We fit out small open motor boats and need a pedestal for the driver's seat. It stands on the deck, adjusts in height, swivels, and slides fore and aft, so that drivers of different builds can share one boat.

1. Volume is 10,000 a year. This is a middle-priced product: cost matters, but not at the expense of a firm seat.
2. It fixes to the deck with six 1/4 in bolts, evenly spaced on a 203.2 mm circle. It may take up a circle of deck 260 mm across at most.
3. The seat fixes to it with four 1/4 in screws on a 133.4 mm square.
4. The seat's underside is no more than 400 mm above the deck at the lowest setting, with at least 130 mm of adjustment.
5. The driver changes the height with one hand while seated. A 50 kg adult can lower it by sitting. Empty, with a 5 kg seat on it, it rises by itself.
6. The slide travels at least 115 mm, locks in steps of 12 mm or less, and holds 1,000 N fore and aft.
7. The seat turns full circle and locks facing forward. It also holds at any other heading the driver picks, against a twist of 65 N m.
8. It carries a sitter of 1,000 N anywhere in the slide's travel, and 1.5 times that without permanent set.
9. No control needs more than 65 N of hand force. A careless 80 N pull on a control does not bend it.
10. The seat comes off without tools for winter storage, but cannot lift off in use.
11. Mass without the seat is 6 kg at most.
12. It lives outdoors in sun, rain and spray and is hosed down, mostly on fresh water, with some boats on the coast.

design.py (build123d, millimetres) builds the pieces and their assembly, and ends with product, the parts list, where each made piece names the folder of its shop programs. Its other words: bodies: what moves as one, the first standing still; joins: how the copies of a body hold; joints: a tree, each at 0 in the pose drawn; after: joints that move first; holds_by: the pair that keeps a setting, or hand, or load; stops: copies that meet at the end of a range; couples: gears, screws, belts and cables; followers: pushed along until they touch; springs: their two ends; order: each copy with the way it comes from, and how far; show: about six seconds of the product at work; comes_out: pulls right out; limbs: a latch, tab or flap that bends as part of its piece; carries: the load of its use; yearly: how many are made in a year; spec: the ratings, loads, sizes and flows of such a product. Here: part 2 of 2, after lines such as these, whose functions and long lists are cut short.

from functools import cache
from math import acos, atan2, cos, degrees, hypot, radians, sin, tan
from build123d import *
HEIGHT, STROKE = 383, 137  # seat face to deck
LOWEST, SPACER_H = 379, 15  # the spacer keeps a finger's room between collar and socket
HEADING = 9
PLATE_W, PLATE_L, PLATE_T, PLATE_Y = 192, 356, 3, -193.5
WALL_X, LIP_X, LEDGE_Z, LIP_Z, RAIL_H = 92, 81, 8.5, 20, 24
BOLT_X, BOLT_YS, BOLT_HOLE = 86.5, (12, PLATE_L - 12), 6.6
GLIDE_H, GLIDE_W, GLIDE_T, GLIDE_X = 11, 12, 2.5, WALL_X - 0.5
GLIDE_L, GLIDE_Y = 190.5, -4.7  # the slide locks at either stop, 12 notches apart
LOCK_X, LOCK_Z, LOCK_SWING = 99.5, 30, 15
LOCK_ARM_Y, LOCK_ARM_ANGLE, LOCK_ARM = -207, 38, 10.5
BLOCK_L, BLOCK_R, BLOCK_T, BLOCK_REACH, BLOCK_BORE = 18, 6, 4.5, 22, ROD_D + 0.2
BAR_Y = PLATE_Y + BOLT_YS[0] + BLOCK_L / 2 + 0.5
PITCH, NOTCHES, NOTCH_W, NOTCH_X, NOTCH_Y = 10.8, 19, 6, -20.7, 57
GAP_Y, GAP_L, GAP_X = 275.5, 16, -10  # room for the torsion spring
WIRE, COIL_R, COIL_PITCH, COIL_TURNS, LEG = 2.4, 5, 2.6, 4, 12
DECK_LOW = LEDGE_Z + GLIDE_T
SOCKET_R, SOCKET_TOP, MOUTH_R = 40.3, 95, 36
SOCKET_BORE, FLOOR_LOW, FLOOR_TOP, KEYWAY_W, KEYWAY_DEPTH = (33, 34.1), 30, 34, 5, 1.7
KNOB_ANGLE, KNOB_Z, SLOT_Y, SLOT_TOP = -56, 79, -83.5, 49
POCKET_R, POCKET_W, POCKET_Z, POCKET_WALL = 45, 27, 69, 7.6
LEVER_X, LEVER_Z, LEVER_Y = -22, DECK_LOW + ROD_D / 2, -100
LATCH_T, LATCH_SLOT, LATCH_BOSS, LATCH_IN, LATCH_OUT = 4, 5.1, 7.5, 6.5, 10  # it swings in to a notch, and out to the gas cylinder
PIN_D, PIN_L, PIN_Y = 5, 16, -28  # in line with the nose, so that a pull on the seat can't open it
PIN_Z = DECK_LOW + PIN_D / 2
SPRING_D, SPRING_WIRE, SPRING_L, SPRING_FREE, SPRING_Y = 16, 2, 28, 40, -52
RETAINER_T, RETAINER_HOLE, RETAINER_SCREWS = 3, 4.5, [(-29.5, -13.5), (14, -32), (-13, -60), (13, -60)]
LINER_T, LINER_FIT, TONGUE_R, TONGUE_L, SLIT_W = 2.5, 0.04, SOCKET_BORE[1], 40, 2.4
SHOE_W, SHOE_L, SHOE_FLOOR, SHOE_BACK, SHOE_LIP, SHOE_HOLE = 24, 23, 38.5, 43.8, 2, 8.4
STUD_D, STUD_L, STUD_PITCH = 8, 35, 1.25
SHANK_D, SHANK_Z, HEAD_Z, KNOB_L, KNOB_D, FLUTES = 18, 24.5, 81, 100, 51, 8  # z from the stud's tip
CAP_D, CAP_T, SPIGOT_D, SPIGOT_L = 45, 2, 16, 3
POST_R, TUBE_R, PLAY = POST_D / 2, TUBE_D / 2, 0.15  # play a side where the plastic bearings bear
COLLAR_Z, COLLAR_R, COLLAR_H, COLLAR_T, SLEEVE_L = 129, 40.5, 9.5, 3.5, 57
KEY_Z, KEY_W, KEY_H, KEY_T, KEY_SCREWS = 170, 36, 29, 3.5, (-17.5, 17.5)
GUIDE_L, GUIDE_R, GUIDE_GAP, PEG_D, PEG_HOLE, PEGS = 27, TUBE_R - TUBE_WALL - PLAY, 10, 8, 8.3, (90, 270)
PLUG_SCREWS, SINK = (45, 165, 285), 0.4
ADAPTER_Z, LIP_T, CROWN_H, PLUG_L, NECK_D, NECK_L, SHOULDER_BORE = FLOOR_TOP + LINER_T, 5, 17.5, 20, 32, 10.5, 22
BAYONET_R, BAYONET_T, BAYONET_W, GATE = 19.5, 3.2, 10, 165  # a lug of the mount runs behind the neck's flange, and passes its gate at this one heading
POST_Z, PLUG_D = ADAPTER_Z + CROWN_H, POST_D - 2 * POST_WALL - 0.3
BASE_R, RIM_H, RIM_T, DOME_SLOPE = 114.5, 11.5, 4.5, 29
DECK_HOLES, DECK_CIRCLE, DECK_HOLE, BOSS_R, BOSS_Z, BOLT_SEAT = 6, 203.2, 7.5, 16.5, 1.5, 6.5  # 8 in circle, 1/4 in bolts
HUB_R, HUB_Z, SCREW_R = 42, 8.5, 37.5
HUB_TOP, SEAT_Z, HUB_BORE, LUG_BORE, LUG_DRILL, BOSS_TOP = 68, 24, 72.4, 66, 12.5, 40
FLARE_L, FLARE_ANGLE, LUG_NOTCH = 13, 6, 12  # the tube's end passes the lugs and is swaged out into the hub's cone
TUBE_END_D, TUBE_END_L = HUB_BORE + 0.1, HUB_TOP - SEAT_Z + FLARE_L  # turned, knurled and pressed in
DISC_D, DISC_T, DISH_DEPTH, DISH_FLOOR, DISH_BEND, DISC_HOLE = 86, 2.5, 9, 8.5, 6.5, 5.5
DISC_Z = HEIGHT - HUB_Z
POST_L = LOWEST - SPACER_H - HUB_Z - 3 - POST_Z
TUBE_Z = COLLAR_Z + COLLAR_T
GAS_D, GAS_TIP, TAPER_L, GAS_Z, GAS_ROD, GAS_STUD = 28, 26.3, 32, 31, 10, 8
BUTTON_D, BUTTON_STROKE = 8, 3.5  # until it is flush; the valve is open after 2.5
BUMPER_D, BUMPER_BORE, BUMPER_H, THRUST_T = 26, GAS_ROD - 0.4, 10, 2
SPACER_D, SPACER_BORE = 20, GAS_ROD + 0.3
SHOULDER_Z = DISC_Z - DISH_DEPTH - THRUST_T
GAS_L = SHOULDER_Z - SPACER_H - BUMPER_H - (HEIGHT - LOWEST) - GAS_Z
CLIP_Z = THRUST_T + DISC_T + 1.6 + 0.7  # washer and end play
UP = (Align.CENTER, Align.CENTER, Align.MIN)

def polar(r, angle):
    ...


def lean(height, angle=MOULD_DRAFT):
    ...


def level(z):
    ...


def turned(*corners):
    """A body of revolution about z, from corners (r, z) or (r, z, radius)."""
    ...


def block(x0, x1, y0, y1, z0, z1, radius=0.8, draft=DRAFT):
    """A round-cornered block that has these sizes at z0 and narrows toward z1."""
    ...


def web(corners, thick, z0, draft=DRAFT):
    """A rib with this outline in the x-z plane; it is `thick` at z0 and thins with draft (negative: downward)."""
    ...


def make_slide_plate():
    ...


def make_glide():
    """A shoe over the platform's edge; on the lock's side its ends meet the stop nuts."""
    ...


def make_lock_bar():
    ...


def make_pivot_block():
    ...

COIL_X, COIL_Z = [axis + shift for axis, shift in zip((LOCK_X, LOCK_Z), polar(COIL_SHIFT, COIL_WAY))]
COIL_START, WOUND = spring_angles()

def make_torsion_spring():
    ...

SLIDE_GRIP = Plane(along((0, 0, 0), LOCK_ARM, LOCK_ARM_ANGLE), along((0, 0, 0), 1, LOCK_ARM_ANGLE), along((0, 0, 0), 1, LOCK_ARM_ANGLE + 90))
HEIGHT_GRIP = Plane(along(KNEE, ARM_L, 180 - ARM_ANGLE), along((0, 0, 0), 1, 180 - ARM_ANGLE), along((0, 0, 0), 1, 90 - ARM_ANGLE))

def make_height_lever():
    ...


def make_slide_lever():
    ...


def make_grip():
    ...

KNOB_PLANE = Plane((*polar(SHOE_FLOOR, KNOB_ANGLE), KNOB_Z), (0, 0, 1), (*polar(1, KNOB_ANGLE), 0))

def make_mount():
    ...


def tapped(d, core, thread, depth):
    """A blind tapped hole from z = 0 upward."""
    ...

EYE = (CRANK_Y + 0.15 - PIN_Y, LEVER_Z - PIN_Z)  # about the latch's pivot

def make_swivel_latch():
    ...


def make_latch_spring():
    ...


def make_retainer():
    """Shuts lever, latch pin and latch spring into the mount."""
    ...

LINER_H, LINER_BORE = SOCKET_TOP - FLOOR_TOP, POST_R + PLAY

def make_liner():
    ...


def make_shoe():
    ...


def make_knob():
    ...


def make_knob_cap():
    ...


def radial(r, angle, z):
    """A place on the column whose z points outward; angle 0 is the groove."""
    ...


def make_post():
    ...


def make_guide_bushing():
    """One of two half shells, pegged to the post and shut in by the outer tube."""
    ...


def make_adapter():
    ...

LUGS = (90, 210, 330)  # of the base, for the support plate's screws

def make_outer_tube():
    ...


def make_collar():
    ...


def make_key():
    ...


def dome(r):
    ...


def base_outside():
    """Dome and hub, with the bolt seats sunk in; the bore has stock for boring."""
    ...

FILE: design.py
@cache
def base_hollow():
    """The room under the dome, less bolt bosses, ribs and the lugs for the support plate."""
    rim, bolt = BASE_R - RIM_T, DECK_CIRCLE / 2
    cone = [(TUBE_END_D / 2 + lean(SEAT_Z - z, FLARE_ANGLE), z) for z in (HUB_Z, SEAT_Z + 0.8)]
    with BuildPart() as boss:
        with BuildSketch(level(BOSS_TOP)):
            with Locations((bolt + 15, 0)):
                SlotCenterToCenter(30, 2 * (BOSS_R + lean(BOSS_TOP - BOSS_Z, 6)))
        extrude(amount=BOSS_Z - BOSS_TOP, taper=6)
        for y in (-BOSS_R + 0.3, BOSS_R - 4.8):  # ears that bear on the deck
            add(block(bolt - 1, BASE_R, y, y + 4.5, BOSS_Z + 1, 0, 0.8, 6))
        add(block(rim - 1.5, BASE_R, -BOSS_R + 2, BOSS_R - 2, BOSS_Z + 1, 0, 0.8, 6))
    with BuildSketch() as profile:
        with BuildLine():
            ThreePointArc((HUB_R - 1, 17.5), (63, 23), (bolt - BOSS_R + 1, 15))
            Polyline((bolt - BOSS_R + 1, 15), (bolt - BOSS_R + 1, dome(bolt - BOSS_R)), (HUB_R - 1, dome(HUB_R)), (HUB_R - 1, 17.5))
        make_face()
    rib = web(profile.face(), 3.2, 15, -1.5)
    rib = rib.fillet(1.2, [e for e in rib.edges() if e.length > 30 and e.center().Z < 25])
    with BuildPart() as hollow:
        add(turned((0, 0), (rim + 0.4, 0), (rim, dome(rim) - 4.3, 3), (HUB_R + 1, dome(HUB_R + 1) - 4.3, 2), (HUB_R, HUB_Z), *cone, (0, SEAT_Z + 0.8)))
        with PolarLocations(0, DECK_HOLES, 30):
            add(boss.part, mode=Mode.SUBTRACT)
            add(rib, mode=Mode.SUBTRACT)
        with PolarLocations(SCREW_R + 0.5, 3, 30):
            with Locations((0, 0, HUB_Z)):
                Cone(5.7, 6.4, dome(HUB_R) - HUB_Z, align=UP, mode=Mode.SUBTRACT)
        with PolarLocations(SCREW_R, 3, 30):  # cored for the tapping drill
            with Locations((0, 0, HUB_Z)):
                Cone(1.9, 1.6, LUG_DRILL - 0.5, align=UP)
        ceiling = hollow.faces().filter_by(lambda f: abs(f.normal_at().Z - cos(radians(DOME_SLOPE))) < 0.001 and f.geom_type == GeomType.CONE)
        fillet(ceiling.edges().filter_by(GeomType.CIRCLE, reverse=True), 1.5)
    return hollow.part


def base_casting():
    with BuildPart() as base:
        add(base_outside())
        add(base_hollow(), mode=Mode.SUBTRACT)
    return base.part


def make_base():
    with BuildPart() as base:
        add(base_casting())
        add(turned((0, 0), (LUG_BORE / 2, 0), (LUG_BORE / 2, SEAT_Z), (HUB_BORE / 2, SEAT_Z), (HUB_BORE / 2, HUB_TOP - 2), (HUB_BORE / 2 + 0.7, HUB_TOP), (0, HUB_TOP)), mode=Mode.SUBTRACT)
        with PolarLocations(SCREW_R, 3, 30):
            with Locations((0, 0, HUB_Z)):
                add(tapped(5, 4.2, 11, LUG_DRILL), mode=Mode.SUBTRACT)
    return base.part


def dish_face(z):
    """Corners (r, z, radius) of the support plate's face at z, from its centre outward."""
    slope = degrees(acos(1 - (DISH_DEPTH - 1) / (2 * DISH_BEND)))
    off = z - DISC_T / 2
    r0 = DISH_FLOOR + lean(DISH_BEND - off, slope / 2)
    return [(0, z - DISH_DEPTH), (r0, z - DISH_DEPTH, DISH_BEND - off), (r0 + DISH_DEPTH / tan(radians(slope)), z, DISH_BEND + off)]


DISC_HOLES = [polar(SCREW_R, a) for a in (*LUGS, 270)]  # three screws and a drain


def make_support_plate():
    with BuildPart() as disc:
        add(turned(*dish_face(0), (DISC_D / 2, 0), (DISC_D / 2, DISC_T), *reversed(dish_face(DISC_T))))
        with Locations(*DISC_HOLES):
            Hole(DISC_HOLE / 2)
        Hole(GAS_STUD / 2 + 0.25)
    return disc.part


def ring(bore, d, h):
    return turned((bore / 2, 0), (d / 2, 0), (d / 2, h), (bore / 2, h))


def make_bumper():
    return ring(BUMPER_BORE, BUMPER_D, BUMPER_H)


def make_spacer():
    """Sits on the gas rod between bumper and thrust washer."""
    bore, r, draft = SPACER_BORE / 2, SPACER_D / 2, lean(SPACER_H)
    return turned((bore, 0), (r - draft, 0), (r, SPACER_H), (bore + draft, SPACER_H))


# ---------------------------------------------------------------- bought parts
ROD_GUIDE, PISTON_L, PISTON_D = 25, 10, 16


def make_gas_cylinder():
    chamber = GAS_L - ROD_GUIDE
    return turned((BUTTON_D / 2 + 0.05, 0), (GAS_TIP / 2, 0), (GAS_D / 2, TAPER_L), (GAS_D / 2, GAS_L, 2), (GAS_ROD / 2 + 0.05, GAS_L), (GAS_ROD / 2 + 0.05, chamber),
                  (PISTON_D / 2 + 0.05, chamber), (PISTON_D / 2 + 0.05, 25), (0, 25), (0, 7 + BUTTON_STROKE), (BUTTON_D / 2 + 1.1, 7 + BUTTON_STROKE), (BUTTON_D / 2 + 1.1, 5), (BUTTON_D / 2 + 0.05, 5))


def make_gas_rod():
    end = -(SPACER_H + BUMPER_H + STROKE + ROD_GUIDE)
    return turned((0, end - PISTON_L), (PISTON_D / 2, end - PISTON_L), (PISTON_D / 2, end), (GAS_ROD / 2, end), (GAS_ROD / 2, 0), (GAS_STUD / 2, 0), (GAS_STUD / 2, CLIP_Z),
                  (3, CLIP_Z), (3, CLIP_Z + 0.75), (GAS_STUD / 2, CLIP_Z + 0.75), (GAS_STUD / 2, CLIP_Z + 5, 1), (0, CLIP_Z + 5))


def make_gas_button():
    r = BUTTON_D / 2
    with BuildPart() as button:
        add(turned((0, r - BUTTON_STROKE), (r, r - BUTTON_STROKE), (r, 5), (r + 1, 5), (r + 1, 7), (0, 7)))
        with Locations((0, 0, r - BUTTON_STROKE)):
            Sphere(r)
    return button.part


def hexagon(flats, high):
    with BuildPart() as head:
        with BuildSketch():
            RegularPolygon(flats / 2, 6, major_radius=False)
        extrude(amount=high)
        add(turned((0, 0), (flats / 2, 0), (0.6 * flats, 0.08 * flats), (0.6 * flats, high - 0.08 * flats), (flats / 2, high), (0, high)), mode=Mode.INTERSECT)
    return head.part


def shank(d, length):
    return turned((0, 0), (d / 2, 0), (d / 2, 0.6 - length), (d / 2 - 0.6, -length), (0, -length))


def screw(head, d, length, top=None):
    """A head on a shank, with a cross recess down from top."""
    with BuildPart() as body:
        add(head)
        add(shank(d, length))
        if top is not None:
            for angle in (0, 90):
                add(web([(-d / 2, top), (-0.5, top - d / 2), (0.5, top - d / 2), (d / 2, top)], 0.2 * d, top, 0).rotate(Axis.Z, angle), mode=Mode.SUBTRACT)
    return body.part


def pan_screw(d, length, head, high):
    return screw(turned((0, 0), (head / 2, 0), (head / 2, high, 0.58 * high), (0, high)), d, length, high)


def flat_screw(d, length, head):
    return screw(turned((0, 0), (head / 2, 0), (d / 2, (d - head) / 2), (0, (d - head) / 2)), d, length, 0)


def make_knob_stud():
    return screw(hexagon(13, 5.3), STUD_D, STUD_L)


def make_nut():
    with BuildPart() as nut:
        add(hexagon(10, 5.2))
        with Locations((0, 0, 5.2)):
            Cone(4.7, 4, 1.8, align=UP)
        Hole(3)
    return nut.part


def open_ring(bore, d, thick, gap):
    with BuildPart() as clip:
        add(ring(bore, d, thick))
        Box(d, gap, d, align=(Align.MIN, Align.CENTER, Align.CENTER), mode=Mode.SUBTRACT)
    return clip.part


NUT_CORNER = 5 / cos(radians(30))
TRAVEL = [PLATE_Y + y - GLIDE_Y + way * (NUT_CORNER + GLIDE_L / 2) for y, way in zip(BOLT_YS, (1, -1))]
COIL_AT = Plane.XZ.location * Location((COIL_X, COIL_Z, -(BAR_Y + GAP_Y + (GAP_L + COIL_PITCH * WOUND / 360) / 2)), COIL_START)

if __name__ == "__main__":
    column = Rot(0, 0, HEADING)
    lock = Pos(LOCK_X, LOCK_ARM_Y, LOCK_Z)
    lift = Pos(LEVER_X, 0, LEVER_Z)
    knob = KNOB_PLANE.location
    grip, glide, pivot, guide = make_grip(), make_glide(), make_pivot_block(), make_guide_bushing()
    bolt, washer, nut = screw(hexagon(10, 4), 6, 20), ring(6.4, 12, 1.6), make_nut()
    disc_screw, retainer_screw = pan_screw(5, 12, 9.5, 3.7), pan_screw(4, 16, 8, 3.1)
    key_screw, plug_screw = flat_screw(4, 8, 8.4), flat_screw(4, 8, 8.96)
    bolts = [Pos(BOLT_X, PLATE_Y + y, 0) for y in BOLT_YS]
    assembly = Compound(children=[
        Pos(0, PLATE_Y, 0) * make_slide_plate(),  # Slide plate-1
        *[Pos(LOCK_X, PLATE_Y + y, LOCK_Z) * pivot for y in BOLT_YS],  # Pivot block
        *[at * Pos(0, 0, RAIL_H + BLOCK_T) * washer for at in bolts],  # Block washer
        *[at * Pos(0, 0, RAIL_H + BLOCK_T + 1.6) * bolt for at in bolts],  # Block bolt
        *[at * Location((0, 0, LIP_Z), (180, 0, 90)) * nut for at in bolts],  # Stop nut
        Pos(LOCK_X, BAR_Y, LOCK_Z) * make_lock_bar(),  # Lock bar-1
        lock * make_slide_lever(),  # Slide lever-1
        lock * SLIDE_GRIP.location * grip,  # Grip-1
        COIL_AT * make_torsion_spring(),  # Torsion spring-1
        Location() * make_mount(),  # Mount-1
        *[Location((side * (GLIDE_X - GLIDE_W), GLIDE_Y, LEDGE_Z + GLIDE_H / 2), (0, side * 90, 0)) * glide for side in (-1, 1)],  # Glide
        lift * make_height_lever(),  # Height lever-1
        lift * HEIGHT_GRIP.location * grip,  # Grip-2
        Plane.YZ.location * Pos(PIN_Y, PIN_Z, -LATCH_T / 2) * make_swivel_latch(),  # Swivel latch-1
        Plane.YZ.location * Pos(PIN_Y, PIN_Z, -PIN_L / 2) * Cylinder(PIN_D / 2, PIN_L, align=UP),  # Latch pin-1
        Pos(0, SPRING_Y, DECK_LOW) * make_latch_spring(),  # Latch spring-1
        Pos(0, 0, DECK_LOW - RETAINER_T) * make_retainer(),  # Retainer-1
        *[Location((x, y, DECK_LOW - RETAINER_T), (180, 0, 0)) * retainer_screw for x, y in RETAINER_SCREWS],  # Retainer screw
        Location((0, 0, FLOOR_TOP), KNOB_ANGLE) * make_liner(),  # Liner-1
        Location((0, 0, POCKET_Z), KNOB_ANGLE) * make_shoe(),  # Shoe-1
        knob * Pos(0, 0, STUD_L) * make_knob_stud(),  # Knob stud-1
        knob * make_knob(),  # Knob-1

        knob * Pos(0, 0, KNOB_L - CAP_T) * make_knob_cap(),  # Knob cap-1
        column * Pos(0, 0, ADAPTER_Z) * make_adapter(),  # Adapter-1
        column * Pos(0, 0, POST_Z) * make_post(),  # Post-1
        *[column * radial(POST_R - SINK, a, POST_Z + PLUG_L / 2) * plug_screw for a in PLUG_SCREWS],  # Adapter screw
        *[column * Location((0, 0, POST_Z + POST_L - GUIDE_L / 2), a) * guide for a in PEGS],  # Guide bushing
        Pos(0, 0, GAS_Z) * make_gas_cylinder(),  # Gas cylinder-1
        Pos(0, 0, GAS_Z) * make_gas_button(),  # Gas button-1
        Pos(0, 0, SHOULDER_Z) * make_gas_rod(),  # Gas rod-1
        column * Pos(0, 0, COLLAR_Z) * make_collar(),  # Collar-1
        column * Pos(0, 0, TUBE_Z) * make_outer_tube(),  # Outer tube-1
        column * Pos(0, 0, KEY_Z) * make_key(),  # Key-1
        *[column * radial(TUBE_R + KEY_T - 0.45, a, KEY_Z) * key_screw for a in KEY_SCREWS],  # Key screw
        column * Location((0, 0, HEIGHT), (180, 0, 0)) * make_base(),  # Base-1
        Pos(0, 0, SHOULDER_Z - SPACER_H - BUMPER_H) * make_bumper(),  # Bumper-1
        Pos(0, 0, SHOULDER_Z - SPACER_H) * make_spacer(),  # Spacer-1
        Pos(0, 0, SHOULDER_Z) * ring(8.4, 24, THRUST_T),  # Thrust washer-1
        column * Pos(0, 0, DISC_Z) * make_support_plate(),  # Support plate-1
        *[column * Pos(x, y, DISC_Z + DISC_T) * disc_screw for x, y in DISC_HOLES[:3]],  # Plate screw
        Pos(0, 0, SHOULDER_Z + THRUST_T + DISC_T) * ring(8.4, 16, 1.6),  # Rod washer-1

        Location((0, 0, SHOULDER_Z + CLIP_Z), 90) * open_ring(6, 12, 0.7, 5.2),  # Rod clip-1
    ])


def made(folder, material, finish, **more):
    return {"folder": folder, "material": material, "finish": finish, **more}


def stainless(name, **more):
    return {"bought": name, "material": "stainless steel 304", "finish": "stainless steel", **more}


def put(*copies, way=None, travel=None, **more):
    return {"put": list(copies), **({"from": list(way), "travel": travel} if way else {}), **more}


def copies(name, count):
    return [f"{name}-{i + 1}" for i in range(count)]


def outward(angle):
    return (*polar(1, angle + HEADING - 90), 0)


X, Y, Z, BELOW, FRONT = (1, 0, 0), (0, 1, 0), (0, 0, 1), (0, 0, -1), (0, -1, 0)
GAS = "self-locking gas spring with release valve, 28/10, stroke 152 mm, 300 N"
KNOB_WAY = list(KNOB_PLANE.z_dir)
CLAMP_WAY = PLAY + 0.01  # of the shoe, until the tongue bears on the post
CLAMP_TURN = 360 * CLAMP_WAY / STUD_PITCH
LEG_TIPS = [list((COIL_AT * Rot(0, 0, -turn) * Pos(COIL_R, way * LEG, COIL_PITCH * turn / 360)).position) for turn, way in ((0, 1), (WOUND, -1))]
CRANK_RATIO = -LEVER_X / EYE[0]
LOCKED, FREED, LIFTED = [latch / CRANK_RATIO for latch in (-LATCH_IN, 1.5, LATCH_OUT)]  # of the height lever

product = {
    "name": "Gas-lift boat seat pedestal with swivel and slide",
    "yearly": 10000,
    "pieces": {
        "Slide plate": made("slide_plate", "aluminium 6063-T6", "aluminium"),
        "Glide": made("glide", "acetal (POM)", "black plastic"),
        "Lock bar": made("lock_bar", "aluminium 6063-T6", "aluminium", set=True),
        "Pivot block": made("pivot_block", "PA6-GF30", "black plastic"),
        "Slide lever": made("slide_lever", "alloy steel 42CrMo4", "blackened steel"),
        "Height lever": made("height_lever", "alloy steel 42CrMo4", "blackened steel"),
        "Grip": made("grip", "PP", "#1c1c1c plastic"),
        "Torsion spring": made("torsion_spring", "stainless spring steel 301", "stainless steel"),
        "Mount": made("mount", "aluminium A380", "#5f6063 paint"),
        "Swivel latch": made("swivel_latch", "stainless steel 420", "blackened steel"),
        "Latch spring": made("latch_spring", "stainless spring steel 301", "stainless steel"),
        "Retainer": made("retainer", "stainless steel 304", "stainless steel"),
        "Liner": made("liner", "acetal (POM)", "black plastic"),
        "Shoe": made("shoe", "aluminium 6063-T6", "aluminium"),
        "Knob": made("knob", "PA6", "#1c1c1c plastic"),
        "Knob cap": made("knob_cap", "PA6", "#1c1c1c plastic"),
        "Adapter": made("adapter", "aluminium A380", "aluminium"),
        "Post": made("post", "aluminium 6061-T6", "aluminium"),
        "Guide bushing": made("guide_bushing", "acetal (POM)", "black plastic"),
        "Collar": made("collar", "acetal (POM)", "black plastic"),
        "Outer tube": made("outer_tube", "aluminium 6061-T6", "aluminium", set=True),
        "Key": made("key", "zinc", "#808080 paint"),
        "Base": made("base", "aluminium A380", "aluminium"),
        "Support plate": made("support_plate", "structural steel S355", "black paint"),
        "Bumper": made("bumper", "rubber EPDM", "black rubber"),
        "Spacer": made("spacer", "acetal (POM)", "black plastic"),
        "Gas cylinder": {"bought": GAS, "material": "steel", "finish": "black paint", "grams": 480},
        "Gas rod": {"bought": GAS, "material": "steel", "finish": "chrome", "grams": 130},
        "Gas button": {"bought": GAS, "material": "acetal (POM)", "finish": "white plastic", "grams": 1},
        "Block bolt": stainless("ISO4017 M6x20"),
        "Block washer": stainless("ISO7089 M6"),
        "Stop nut": stainless("ISO7040 M6"),
        "Latch pin": stainless("ISO2338 5x16"),
        "Retainer screw": stainless("ISO7045 M4x16"),
        "Knob stud": stainless("ISO4017 M8x35"),
        "Adapter screw": stainless("ISO10642 M4x8"),
        "Key screw": stainless("countersunk screw ISO 7046 M4x8", threads=[{"male": True, "d": 4, "pitch": 0.7, "from": [0, 0, -2.2], "to": [0, 0, -8]}]),
        "Plate screw": stainless("ISO7045 M5x12"),
        "Thrust washer": stainless("large washer ISO 7093 for M8"),
        "Rod washer": stainless("ISO7089 M8"),
        "Rod clip": stainless("DIN6799 6"),
    },
    "bodies": {
        "slide": [],
        "lock": ["Lock bar-1", "Slide lever-1", "Grip-1"],
        "mount": ["Mount-1", *copies("Glide", 2), "Latch pin-1", "Latch spring-1", "Retainer-1", *copies("Retainer screw", 4), "Liner-1"],
        "shoe": ["Shoe-1"],
        "lever": ["Height lever-1", "Grip-2"],
        "latch": ["Swivel latch-1"],
        "knob": ["Knob stud-1", "Knob-1", "Knob cap-1"],
        "post": ["Adapter-1", "Post-1", *copies("Adapter screw", 3), *copies("Guide bushing", 2), "Gas cylinder-1"],
        "button": ["Gas button-1"],
        "base": ["Base-1", "Outer tube-1", "Collar-1", "Key-1", *copies("Key screw", 2), "Gas rod-1", "Bumper-1", "Spacer-1", "Thrust washer-1", "Support plate-1",
                 *copies("Plate screw", 3), "Rod washer-1", "Rod clip-1"],
    },
    "joins": [  # the retainer, adapter, key and plate screws also go in with thread locker
        ["Lock bar-1", "Slide lever-1", "crimp"],  # four stakes, two of them driven into keyseats
        ["Gas cylinder-1", "Adapter-1", "press"],  # a self-holding taper, pressed home to its shoulder
        ["Outer tube-1", "Base-1", "press"], ["Outer tube-1", "Base-1", "stake"],  # pressed in, then swaged
        ["Knob cap-1", "Knob-1", "weld"],  # ultrasonic; its energy director is drawn as melted down
        ["Grip-1", "Slide lever-1", "overmould"], ["Grip-2", "Height lever-1", "overmould"], ["Knob-1", "Knob stud-1", "overmould"],
        ["Liner-1", "Mount-1", "press"], ["Rod clip-1", "Gas rod-1", "snap"], ["Bumper-1", "Gas rod-1", "press"],
    ],
    "joints": [
        {"name": "slide lever", "type": "hinge", "on": "slide", "moves": "lock", "at": [LOCK_X, 0, LOCK_Z], "axis": Y, "range": [0, LOCK_SWING]},
        {"name": "slide", "type": "slide", "on": "slide", "moves": "mount", "at": [0, 0, DECK_LOW], "axis": Y, "range": TRAVEL,
         "after": {"slide lever": LOCK_SWING}, "holds_by": ["Lock bar-1", "Mount-1"]},
        {"name": "height lever", "type": "hinge", "on": "mount", "moves": "lever", "at": [LEVER_X, 0, LEVER_Z], "axis": FRONT, "range": [LOCKED, LIFTED],
         "after": {"swivel": -HEADING}, "holds_by": ["Height lever-1", "Swivel latch-1"]},  # the sprung latch returns it by its eye
        {"name": "latch", "type": "hinge", "on": "mount", "moves": "latch", "at": [0, PIN_Y, PIN_Z], "axis": X, "range": [-LATCH_IN, LATCH_OUT]},
        {"name": "knob", "type": "screw", "on": "mount", "moves": "knob", "at": list(KNOB_PLANE.origin), "axis": KNOB_WAY, "pitch": STUD_PITCH, "range": [-CLAMP_TURN, 12 * 360], "comes_out": True},
        {"name": "shoe", "type": "slide", "on": "mount", "moves": "shoe", "at": list(KNOB_PLANE.origin), "axis": KNOB_WAY, "range": [-CLAMP_WAY - 0.1, 0]},
        {"name": "swivel", "type": "hinge", "on": "mount", "moves": "post", "at": [0, 0, POST_Z], "axis": Z,
         "after": {"height lever": FREED}, "holds_by": ["Swivel latch-1", "Adapter-1"]},  # it latches every 30 degrees; the knob sets its drag
        {"name": "valve", "type": "slide", "on": "post", "moves": "button", "at": [0, 0, GAS_Z], "axis": Z, "range": [0, BUTTON_STROKE]},
        {"name": "height", "type": "slide", "on": "post", "moves": "base", "at": [0, 0, GAS_Z + GAS_L], "axis": Z, "range": [LOWEST - HEIGHT, LOWEST + STROKE - HEIGHT],
         "after": {"height lever": LIFTED}, "holds_by": ["Gas cylinder-1", "Gas rod-1"]},
    ],
    "stops": [
        {"joint": "slide lever", "at": 0, "between": ["Lock bar-1", "Slide plate-1"]},
        {"joint": "slide lever", "at": LOCK_SWING, "between": ["Lock bar-1", "Slide plate-1"]},
        {"joint": "slide", "at": TRAVEL[0], "between": ["Glide-2", "Stop nut-1"]},
        {"joint": "slide", "at": TRAVEL[1], "between": ["Glide-2", "Stop nut-2"]},
        {"joint": "height lever", "at": LOCKED, "between": ["Swivel latch-1", "Adapter-1"]},
        {"joint": "height lever", "at": LIFTED, "between": ["Swivel latch-1", "Gas cylinder-1"]},
        {"joint": "knob", "at": -CLAMP_TURN, "between": ["tongue", "Post-1"]},
        {"joint": "height", "at": LOWEST - HEIGHT, "between": ["Bumper-1", "Gas cylinder-1"]},
        {"joint": "height", "at": LOWEST + STROKE - HEIGHT, "between": ["Gas rod-1", "Gas cylinder-1"]},
    ],
    "limbs": [{"name": "tongue", "of": "Liner-1", "box": [[POST_R - 4, -SHOE_W / 2 - 1, LINER_H - TONGUE_L], [MOUTH_R + 1, SHOE_W / 2 + 1, LINER_H + 1]],
               "at": [*polar(POST_R + 2, KNOB_ANGLE), SOCKET_TOP - TONGUE_L], "axis": [*polar(1, KNOB_ANGLE - 90), 0], "range": [0, 0.5]}],
    "couples": [{"follows": "latch", "drive": "height lever", "ratio": CRANK_RATIO, "between": ["Swivel latch-1", "Height lever-1"]}],  # the crank in the latch's eye
    "followers": [
        {"joint": "shoe", "between": ["Shoe-1", "Knob stud-1"], "toward": 1},
        {"joint": "tongue", "between": ["tongue", "Shoe-1"], "toward": -1},
        {"joint": "valve", "between": ["Gas button-1", "Swivel latch-1"], "toward": -1},
    ],
    "springs": [
        {"copy": "Torsion spring-1", "from": ["slide", LEG_TIPS[0]], "to": ["lock", LEG_TIPS[1]]},
        {"copy": "Latch spring-1", "from": ["mount", [0, SPRING_Y, DECK_LOW]], "to": ["latch", [0, SPRING_Y, DECK_LOW + SPRING_L]]},
    ],
    "order": [
        put("Slide plate-1"),
        {"group": "pedestal", "steps": [
            put("Mount-1"),
            put("Shoe-1", way=Z, travel=30),
            put("Liner-1", way=Z, travel=65),
            {"group": "knob", "steps": [put("Knob stud-1"), put("Knob-1", way=KNOB_WAY, travel=25), put("Knob cap-1", way=KNOB_WAY, travel=15)]},
            put("@knob", way=KNOB_WAY, travel=20),
            {"group": "post", "steps": [
                put("Adapter-1"),
                put("Post-1", way=Z, travel=25),
                *[put(f"Adapter screw-{i + 1}", way=outward(a), travel=10) for i, a in enumerate(PLUG_SCREWS)],
            ]},
            put("@post", way=Z, travel=75, turn={"at": [0, 0, 0], "axis": Z, "angle": GATE - HEADING}),
            {"group": "height lever", "steps": [
                put("Height lever-1"),
                put("Grip-2", way=HEIGHT_GRIP.x_dir, travel=70),
                put("Swivel latch-1", way=X, travel=15),
                put("Latch pin-1", way=X, travel=15),
            ]},
            put("@height lever", turn={"at": [0, PIN_Y + 8, DECK_LOW], "axis": X, "angle": 4}, path=[[0, 0, -12], [0, -10, 0], [0, 0, -110]]),
            put("Gas cylinder-1", "Gas rod-1", "Gas button-1", way=Z, travel=330),
            put("Latch spring-1", way=BELOW, travel=20),
            put("Retainer-1", way=BELOW, travel=15),
            put(*copies("Retainer screw", 4), way=BELOW, travel=20),
            put("Collar-1", way=Z, travel=260),
            *[put(f"Guide bushing-{i + 1}", way=outward(a), travel=30) for i, a in enumerate(PEGS)],
            {"group": "base", "steps": [put("Base-1"), put("Outer tube-1", way=BELOW, travel=60)]},
            put("@base", way=Z, travel=250),
            put("Key-1", way=outward(0), travel=15),
            *[put(f"Key screw-{i + 1}", way=outward(a), travel=12) for i, a in enumerate(KEY_SCREWS)],
            put("Bumper-1", way=Z, travel=50),
            put("Spacer-1", way=Z, travel=35),
            put("Thrust washer-1", way=Z, travel=25),
            put("Support plate-1", way=Z, travel=20),
            put(*copies("Plate screw", 3), way=Z, travel=20),
            put("Rod washer-1", way=Z, travel=20),
            put("Rod clip-1", path=[[0, -3, 0], [0, 0, 20]]),
            put("Glide-1", way=(-1, 0, 0), travel=15),
            put("Glide-2", way=X, travel=15),
        ]},
        put("@pedestal", way=FRONT, travel=300),
        put("Stop nut-1", way=FRONT, travel=25),
        put("Stop nut-2", way=Y, travel=25),
        {"group": "lock", "steps": [
            put("Slide lever-1"),
            put("Grip-1", way=SLIDE_GRIP.x_dir, travel=70),
            put("Pivot block-1", way=Y, travel=360),
            {"group": "bar", "steps": [put("Lock bar-1"), put("Torsion spring-1", way=Z, travel=25)]},
            put("@bar", way=Y, travel=340),
            put("Pivot block-2", way=Y, travel=25),
        ]},
        put("@lock", path=[[0, 0, 12], [60, 0, 0]]),
        put(*copies("Block washer", 2), way=Z, travel=15),
        put(*copies("Block bolt", 2), way=Z, travel=25),
    ],
    "show": [
        {"move": {"height lever": LIFTED}, "seconds": 0.3},
        {"move": {"height": LOWEST + STROKE - HEIGHT}, "seconds": 1.2},
        {"move": {"height lever": FREED}, "seconds": 0.3},
        {"move": {"swivel": 360 - HEADING}, "seconds": 1.6},
        {"move": {"knob": -CLAMP_TURN, "height lever": LOCKED, "slide lever": LOCK_SWING}, "seconds": 0.6},
        {"move": {"slide": -7 * PITCH}, "seconds": 0.8},
        {"move": {"slide": 5 * PITCH}, "seconds": 1},
        {"move": {"slide lever": 0}, "seconds": 0.3},
    ],
    "carries": [{"on": ["Base-1"], "newtons": 1100}],
    "spec": {
        "mates": [["Base-1", f"PCD {DECK_CIRCLE}"]],
        "work": [{"drive": "height lever", "by": "hand", "out": "valve", "travel": 2.5, "newtons": 120}],
        "loads": [{"joint": "height lever", "newtons": 100}, {"joint": "slide lever", "newtons": 100}, {"joint": "swivel", "newton_metres": 75}, {"joint": "slide", "newtons": 1100}],
    },
}
